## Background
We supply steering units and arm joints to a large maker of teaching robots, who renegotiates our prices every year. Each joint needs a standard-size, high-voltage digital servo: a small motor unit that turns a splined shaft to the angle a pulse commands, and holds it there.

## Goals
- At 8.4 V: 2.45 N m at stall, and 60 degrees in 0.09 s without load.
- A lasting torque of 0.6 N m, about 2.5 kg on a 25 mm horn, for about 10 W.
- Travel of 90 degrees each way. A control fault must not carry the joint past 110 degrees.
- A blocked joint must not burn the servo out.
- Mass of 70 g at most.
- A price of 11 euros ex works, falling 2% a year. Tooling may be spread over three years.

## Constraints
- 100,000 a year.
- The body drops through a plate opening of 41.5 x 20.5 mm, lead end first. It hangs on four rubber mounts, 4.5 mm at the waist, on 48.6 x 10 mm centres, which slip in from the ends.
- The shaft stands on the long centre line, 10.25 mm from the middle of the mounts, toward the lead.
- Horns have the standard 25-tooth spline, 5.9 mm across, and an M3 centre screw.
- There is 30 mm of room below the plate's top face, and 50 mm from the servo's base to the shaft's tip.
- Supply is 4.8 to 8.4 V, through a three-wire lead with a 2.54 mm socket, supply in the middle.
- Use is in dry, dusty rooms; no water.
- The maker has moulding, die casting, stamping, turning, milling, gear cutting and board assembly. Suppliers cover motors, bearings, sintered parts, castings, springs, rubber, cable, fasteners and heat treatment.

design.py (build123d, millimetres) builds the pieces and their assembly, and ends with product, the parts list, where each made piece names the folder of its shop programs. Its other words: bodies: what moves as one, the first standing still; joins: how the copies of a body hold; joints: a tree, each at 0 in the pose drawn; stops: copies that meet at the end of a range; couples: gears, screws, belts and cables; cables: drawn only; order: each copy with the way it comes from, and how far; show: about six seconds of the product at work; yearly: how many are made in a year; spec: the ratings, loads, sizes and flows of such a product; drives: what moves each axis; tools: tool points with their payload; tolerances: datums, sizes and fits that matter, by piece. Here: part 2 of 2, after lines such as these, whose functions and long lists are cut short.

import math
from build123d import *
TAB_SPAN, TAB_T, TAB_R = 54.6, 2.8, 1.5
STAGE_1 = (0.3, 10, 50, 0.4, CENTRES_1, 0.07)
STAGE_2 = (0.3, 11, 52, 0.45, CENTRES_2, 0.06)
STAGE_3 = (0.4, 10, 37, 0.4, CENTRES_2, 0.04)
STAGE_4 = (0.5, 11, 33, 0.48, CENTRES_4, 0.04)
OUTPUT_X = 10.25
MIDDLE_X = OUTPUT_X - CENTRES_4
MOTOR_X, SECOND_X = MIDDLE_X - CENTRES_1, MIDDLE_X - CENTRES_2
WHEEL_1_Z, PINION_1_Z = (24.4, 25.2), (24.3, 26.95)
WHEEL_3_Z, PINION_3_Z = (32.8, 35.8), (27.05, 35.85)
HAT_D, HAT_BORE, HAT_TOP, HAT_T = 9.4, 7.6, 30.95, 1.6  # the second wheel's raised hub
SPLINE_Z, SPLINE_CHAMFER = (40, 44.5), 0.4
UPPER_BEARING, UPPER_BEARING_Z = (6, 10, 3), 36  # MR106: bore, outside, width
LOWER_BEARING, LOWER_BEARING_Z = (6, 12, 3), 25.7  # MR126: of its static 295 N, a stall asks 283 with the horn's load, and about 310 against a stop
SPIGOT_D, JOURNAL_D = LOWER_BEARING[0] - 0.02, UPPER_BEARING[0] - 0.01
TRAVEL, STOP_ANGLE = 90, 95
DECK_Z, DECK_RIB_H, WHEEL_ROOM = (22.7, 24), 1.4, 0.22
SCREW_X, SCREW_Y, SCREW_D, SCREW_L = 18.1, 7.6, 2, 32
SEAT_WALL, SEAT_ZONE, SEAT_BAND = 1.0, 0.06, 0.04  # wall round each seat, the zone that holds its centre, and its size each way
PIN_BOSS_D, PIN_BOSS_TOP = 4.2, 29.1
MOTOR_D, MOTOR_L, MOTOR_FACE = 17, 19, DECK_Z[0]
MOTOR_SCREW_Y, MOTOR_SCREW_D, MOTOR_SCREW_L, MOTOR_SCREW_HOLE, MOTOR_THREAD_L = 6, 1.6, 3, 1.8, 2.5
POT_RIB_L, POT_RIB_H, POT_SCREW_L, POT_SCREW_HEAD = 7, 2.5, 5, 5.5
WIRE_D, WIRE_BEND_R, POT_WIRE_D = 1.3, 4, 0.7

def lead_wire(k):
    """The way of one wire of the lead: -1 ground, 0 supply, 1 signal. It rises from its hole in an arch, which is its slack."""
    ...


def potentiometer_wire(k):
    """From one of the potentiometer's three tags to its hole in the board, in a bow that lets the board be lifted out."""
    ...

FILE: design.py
UP, DOWN = [0, 0, 1], [0, 0, -1]
CASE_PLASTIC = {"material": "PBT-GF30", "finish": "#232325 plastic"}
# Wheels: hard temper, yield 450 MPa or more; a stall puts 230 MPa on the last two wheels' roots, 385 with the notch
BRONZE = {"material": "phosphor bronze", "finish": "bronze"}
# Pinions: the motor's stays at the bar's 30 HRC, and the other three are hardened
PINION_STEEL = {"material": "alloy steel 42CrMo4", "finish": "steel"}
HARD_STEEL = {"material": "bearing steel 100Cr6", "finish": "steel"}
MOTOR = "brushed DC motor 17 x 19, 8.4 V, 31500 rpm, 17.3 mN m and 7 A at stall, moulded end cap, knurled shaft"
POTENTIOMETER = "servo potentiometer 5 kohm, 11 mm, 220 degrees"


def shank(d, pitch, length):
    return [{"male": True, "d": d, "pitch": pitch, "from": [0, 0, 0], "to": [0, 0, -length]}]


def hinge(name, moves, x, z):
    return {"name": name, "type": "hinge", "on": "case", "moves": moves, "at": [x, 0, z], "axis": UP}


def seats(*points):
    return {"features": [{"at": point, "position": SEAT_ZONE, "size": [-SEAT_BAND, SEAT_BAND]} for point in points]}


def put(copies, way, travel):
    return {"put": copies, "from": way, "travel": travel}


product = {
    "name": "High-voltage digital servo, standard size",
    "yearly": 100000,
    "pieces": {
        "Top cover": {"folder": "top_cover", **CASE_PLASTIC},
        "Middle case": {"folder": "middle_case", **CASE_PLASTIC},
        "Bottom cover": {"folder": "bottom_cover", **CASE_PLASTIC},
        "Strain relief": {"folder": "strain_relief", "material": "TPE", "finish": "black rubber"},
        "Label": {"folder": "label", "material": "PET", "finish": "#d9d9dc plastic"},
        "Inspection sticker": {"folder": "inspection_sticker", "material": "PET", "finish": "white plastic"},
        "Motor pinion": {"folder": "motor_pinion", **PINION_STEEL},
        "First wheel": {"folder": "first_wheel", **BRONZE},
        "First pinion": {"folder": "first_pinion", **PINION_STEEL},
        "Second wheel": {"folder": "second_wheel", **BRONZE},
        "Second pinion": {"folder": "second_pinion", **PINION_STEEL},
        "Third wheel": {"folder": "third_wheel", **BRONZE},
        "Third pinion": {"folder": "third_pinion", **PINION_STEEL},
        "Output gear": {"folder": "output_gear", **BRONZE, "finish": "#c9a850 bronze"},
        "Pin bush": {"folder": "pin_bush", "material": "brass C360", "finish": "brass"},
        "Potentiometer key": {"folder": "potentiometer_key", "material": "PA6", "finish": "#e6dca8 plastic"},
        "Control board": {"folder": "control_board", "material": "FR4", "finish": "green plastic"},
        "Motor": {"bought": MOTOR, "material": "steel", "finish": "zinc steel", "grams": 19.7,
                  "threads": [{"male": False, "d": MOTOR_SCREW_D, "pitch": 0.35, "from": [0, y, 0], "to": [0, y, -MOTOR_THREAD_L]} for y in (-MOTOR_SCREW_Y, MOTOR_SCREW_Y)]},
        "Motor shaft": {"bought": MOTOR, "material": "steel", "finish": "steel", "grams": 0.33},
        "Potentiometer": {"bought": POTENTIOMETER, "material": "PBT-GF30", "finish": "black plastic", "grams": 1.2},
        "Potentiometer shaft": {"bought": POTENTIOMETER, "material": "brass", "finish": "brass", "grams": 0.6},
        "Upper bearing inner ring": {"bought": "ball bearing MR106ZZ 6x10x3", **HARD_STEEL, "grams": 0.25},
        "Upper bearing outer ring": {"bought": "ball bearing MR106ZZ 6x10x3", **HARD_STEEL, "grams": 0.45},
        "Lower bearing inner ring": {"bought": "ball bearing MR126 6x12x3, open", **HARD_STEEL, "grams": 0.35},
        "Lower bearing outer ring": {"bought": "ball bearing MR126 6x12x3, open", **HARD_STEEL, "grams": 0.9},
        "Long pin": {"bought": "hardened and ground dowel pin 2x14.8, h6, length +-0.05", **HARD_STEEL, "grams": 0.37},
        "Short pin": {"bought": "hardened and ground dowel pin 2x9.8, h6, length +-0.05", **HARD_STEEL, "grams": 0.24},
        "Stop pin": {"bought": "hardened and ground dowel pin 2.5x6, m6", **HARD_STEEL, "grams": 0.23},
        "Case screw": {"bought": "pan-head thread-forming screw 2x32, cross recess", "material": "steel", "finish": "nickel steel", "grams": 0.75, "threads": shank(SCREW_D, -0.6, SCREW_L)},
        "Motor screw": {"bought": "ISO7045 M1.6x3"},  # set with thread-locking compound
        "Potentiometer screw": {"bought": "flange-head thread-forming screw 2x5, cross recess", "material": "steel", "finish": "nickel steel", "grams": 0.24, "threads": shank(SCREW_D, -0.6, POT_SCREW_L)},
        "Plug": {"bought": "three-way socket plug 2.54 mm, crimped on a servo lead of 22 AWG", "material": "PA6", "finish": "black plastic", "grams": 0.6},
    },
    "bodies": {
        "case": ["Middle case-1"],
        "output shaft": ["Output gear-1", "Stop pin-1", "Potentiometer key-1", "Potentiometer shaft-1", "Lower bearing outer ring-1", "Upper bearing inner ring-1"],
        "third gear": ["Third wheel-1", "Third pinion-1"],
        "second gear": ["Second wheel-1", "Second pinion-1"],
        "first gear": ["First wheel-1", "First pinion-1"],
        "rotor": ["Motor shaft-1", "Motor pinion-1"],
    },
    "joins": [
        ["Pin bush-1", "Middle case-1", "press"], ["Pin bush-2", "Top cover-1", "press"], ["Pin bush-3", "Top cover-1", "press"], ["Short pin-1", "Middle case-1", "press"],
        ["Motor pinion-1", "Motor shaft-1", "press"],
        ["First wheel-1", "First pinion-1", "press"], ["Second wheel-1", "Second pinion-1", "press"], ["Third wheel-1", "Third pinion-1", "press"],
        # The key is also snug on the potentiometer's flats, where it can slide with the shaft's end play
        ["Stop pin-1", "Output gear-1", "press"], ["Potentiometer key-1", "Output gear-1", "press"],
        ["Lower bearing outer ring-1", "Output gear-1", "press"], ["Upper bearing outer ring-1", "Top cover-1", "press"],
        ["Control board-1", "Motor-1", "solder"],
        # Both films are self-adhesive, and the sticker clings to the bottom cover too
        ["Label-1", "Top cover-1", "glue"], ["Inspection sticker-1", "Middle case-1", "glue"],
    ],
    "joints": [
        # The controller uses TRAVEL each way; the stops lie just beyond, and inside the potentiometer's 110 degrees
        {**hinge("output", "output shaft", OUTPUT_X, UPPER_BEARING_Z), "range": [-STOP_ANGLE, STOP_ANGLE]},
        hinge("third gear", "third gear", MIDDLE_X, WHEEL_3_Z[0]),
        hinge("second gear", "second gear", SECOND_X, HAT_TOP),
        hinge("first gear", "first gear", MIDDLE_X, WHEEL_1_Z[1]),
        hinge("motor", "rotor", MOTOR_X, MOTOR_FACE),
    ],
    "stops": [{"joint": "output", "at": side * STOP_ANGLE, "between": ["Stop pin-1", "Top cover-1"]} for side in (-1, 1)],
    "couples": [
        {"follows": "third gear", "drive": "output", "ratio": -STAGE_4[2] / STAGE_4[1], "between": ["Third pinion-1", "Output gear-1"]},
        {"follows": "second gear", "drive": "third gear", "ratio": -STAGE_3[2] / STAGE_3[1], "between": ["Second pinion-1", "Third wheel-1"]},
        {"follows": "first gear", "drive": "second gear", "ratio": -STAGE_2[2] / STAGE_2[1], "between": ["First pinion-1", "Second wheel-1"]},
        {"follows": "motor", "drive": "first gear", "ratio": -STAGE_1[2] / STAGE_1[1], "between": ["Motor pinion-1", "First wheel-1"]},
    ],
    # The controller holds the motor's peak to 5.8 A and 14.3 mN m: x 262, greased, 2.8 N m, and 2.45 down to 65% efficiency; 29800 rpm under the train's drag / 262 gives 60 degrees in 0.09 s
    "drives": [{"joint": "output", "by": ["Motor-1", "Motor shaft-1"], "rated": 0.6, "peak": 2.45, "speed": 667, "brake": False}],
    "tools": [{"on": "Output gear-1", "at": [OUTPUT_X, 0, SPLINE_Z[1]], "payload_kg": 2.5}],
    # Supply rail: 4.8 to 8.4 V, 5.8 A at stall, from the host through the red and brown wires to J1; the host stops the servo by cutting it.
    # Logic rail: 3.3 V, 10 mA, from regulator U2, for controller U1 and the potentiometer.
    # Motor: bridge Q1 to Q4 (35 A) with gate drivers U3 and U4, through the two tags, which are soldered into the board at M1. It brakes between pulses.
    # Overload: U1 reads the motor's current at shunts R8 and R9, holds its peak to 5.8 A and its mean to 1.3 A, and so turns a stall down after one second.
    # Potentiometer: three wires to the holes of RV1, its wiper to an analogue input of U1. Command pulse: the orange wire, through J1 to U1.
    "cables": [
        *[{"d": WIRE_D, "finish": colour, "through": lead_wire(k)} for k, colour in ((-1, "brown plastic"), (0, "red plastic"), (1, "orange plastic"))],
        *[{"d": POT_WIRE_D, "finish": colour, "through": potentiometer_wire(k)} for k, colour in enumerate(("red plastic", "white plastic", "black plastic"))],
    ],
    "order": [
        {"put": ["Middle case-1"]},
        put(["Pin bush-1", "Short pin-1"], UP, 10),
        put(["Potentiometer-1", "Potentiometer shaft-1"], DOWN, 32),
        put(["Potentiometer screw-1"], DOWN, 24),
        {"group": "motor", "steps": [{"put": ["Motor-1", "Motor shaft-1"]}, put(["Motor pinion-1"], UP, 6)]},
        put(["@motor"], DOWN, 28),
        put(["Motor screw-1", "Motor screw-2"], UP, 12),
        # The lead comes with its plug on; it is threaded through the strain relief and soldered to the board, and all go in together
        put(["Strain relief-1"], DOWN, 8),
        put(["Control board-1"], DOWN, 8),
        put(["Plug-1"], UP, 10),
        put(["Long pin-1"], UP, 16),
        # Each compound gear's bore is gauged after pressing. Pins, teeth and the open bearing take 0.1 g of synthetic gear grease with PTFE as they go in
        {"group": "first gear", "steps": [{"put": ["First pinion-1"]}, put(["First wheel-1"], DOWN, 4)]},
        put(["@first gear"], UP, 16),
        {"group": "second gear", "steps": [{"put": ["Second wheel-1"]}, put(["Second pinion-1"], UP, 4)]},
        put(["@second gear"], UP, 14),
        {"group": "output gear", "steps": [
            {"put": ["Output gear-1"]}, put(["Stop pin-1"], UP, 16), put(["Potentiometer key-1"], DOWN, 7),
            put(["Lower bearing inner ring-1", "Lower bearing outer ring-1"], DOWN, 5)]},
        put(["@output gear"], UP, 12),
        {"group": "third gear", "steps": [{"put": ["Third pinion-1"]}, put(["Third wheel-1"], UP, 4)]},
        put(["@third gear"], UP, 16),
        {"group": "top cover", "steps": [
            {"put": ["Top cover-1"]}, put(["Pin bush-2", "Pin bush-3"], DOWN, 12), put(["Upper bearing inner ring-1", "Upper bearing outer ring-1"], DOWN, 14)]},
        put(["@top cover"], UP, 20),
        put(["Bottom cover-1"], DOWN, 5),
        put([f"Case screw-{n}" for n in (1, 2, 3, 4)], DOWN, 33),
        put(["Label-1"], UP, 8),
        put(["Inspection sticker-1"], [-1, 0, 0], 8),
    ],
    # The seats of the motor, both pins and both bearings set the gears' centres; their core pins are corrected on first samples
    "tolerances": {
        "Middle case": seats([MOTOR_X, 0, DECK_Z[1] - 0.5], [SECOND_X, 0, PIN_BOSS_TOP - 1], [MIDDLE_X, 0, DECK_Z[1] - 0.5], [OUTPUT_X + SPIGOT_D / 2, 0, LOWER_BEARING_Z + 1]),
        "Top cover": seats(*([x, 0, UPPER_BEARING_Z + 1] for x in (SECOND_X, MIDDLE_X, OUTPUT_X))),
    },
    "show": [
        {"move": {"output": TRAVEL}, "seconds": 1.2}, {"move": {"output": -TRAVEL}, "seconds": 2},
        {"move": {"output": 30}, "seconds": 1.3}, {"move": {"output": -30}, "seconds": 0.8}, {"move": {"output": 0}, "seconds": 0.7},
    ],
    # The rated 0.6 N m takes 1.25 A: 10.5 W while it turns, of which the winding loses 2 W
    "spec": {"size": [TAB_SPAN, None, SPLINE_Z[1]], "mates": [["Output gear-1", "M3"]], "grams": 63, "volts": 8.4, "watts": 10.5, "loads": [{"joint": "output", "newton_metres": 2.45}]},
}
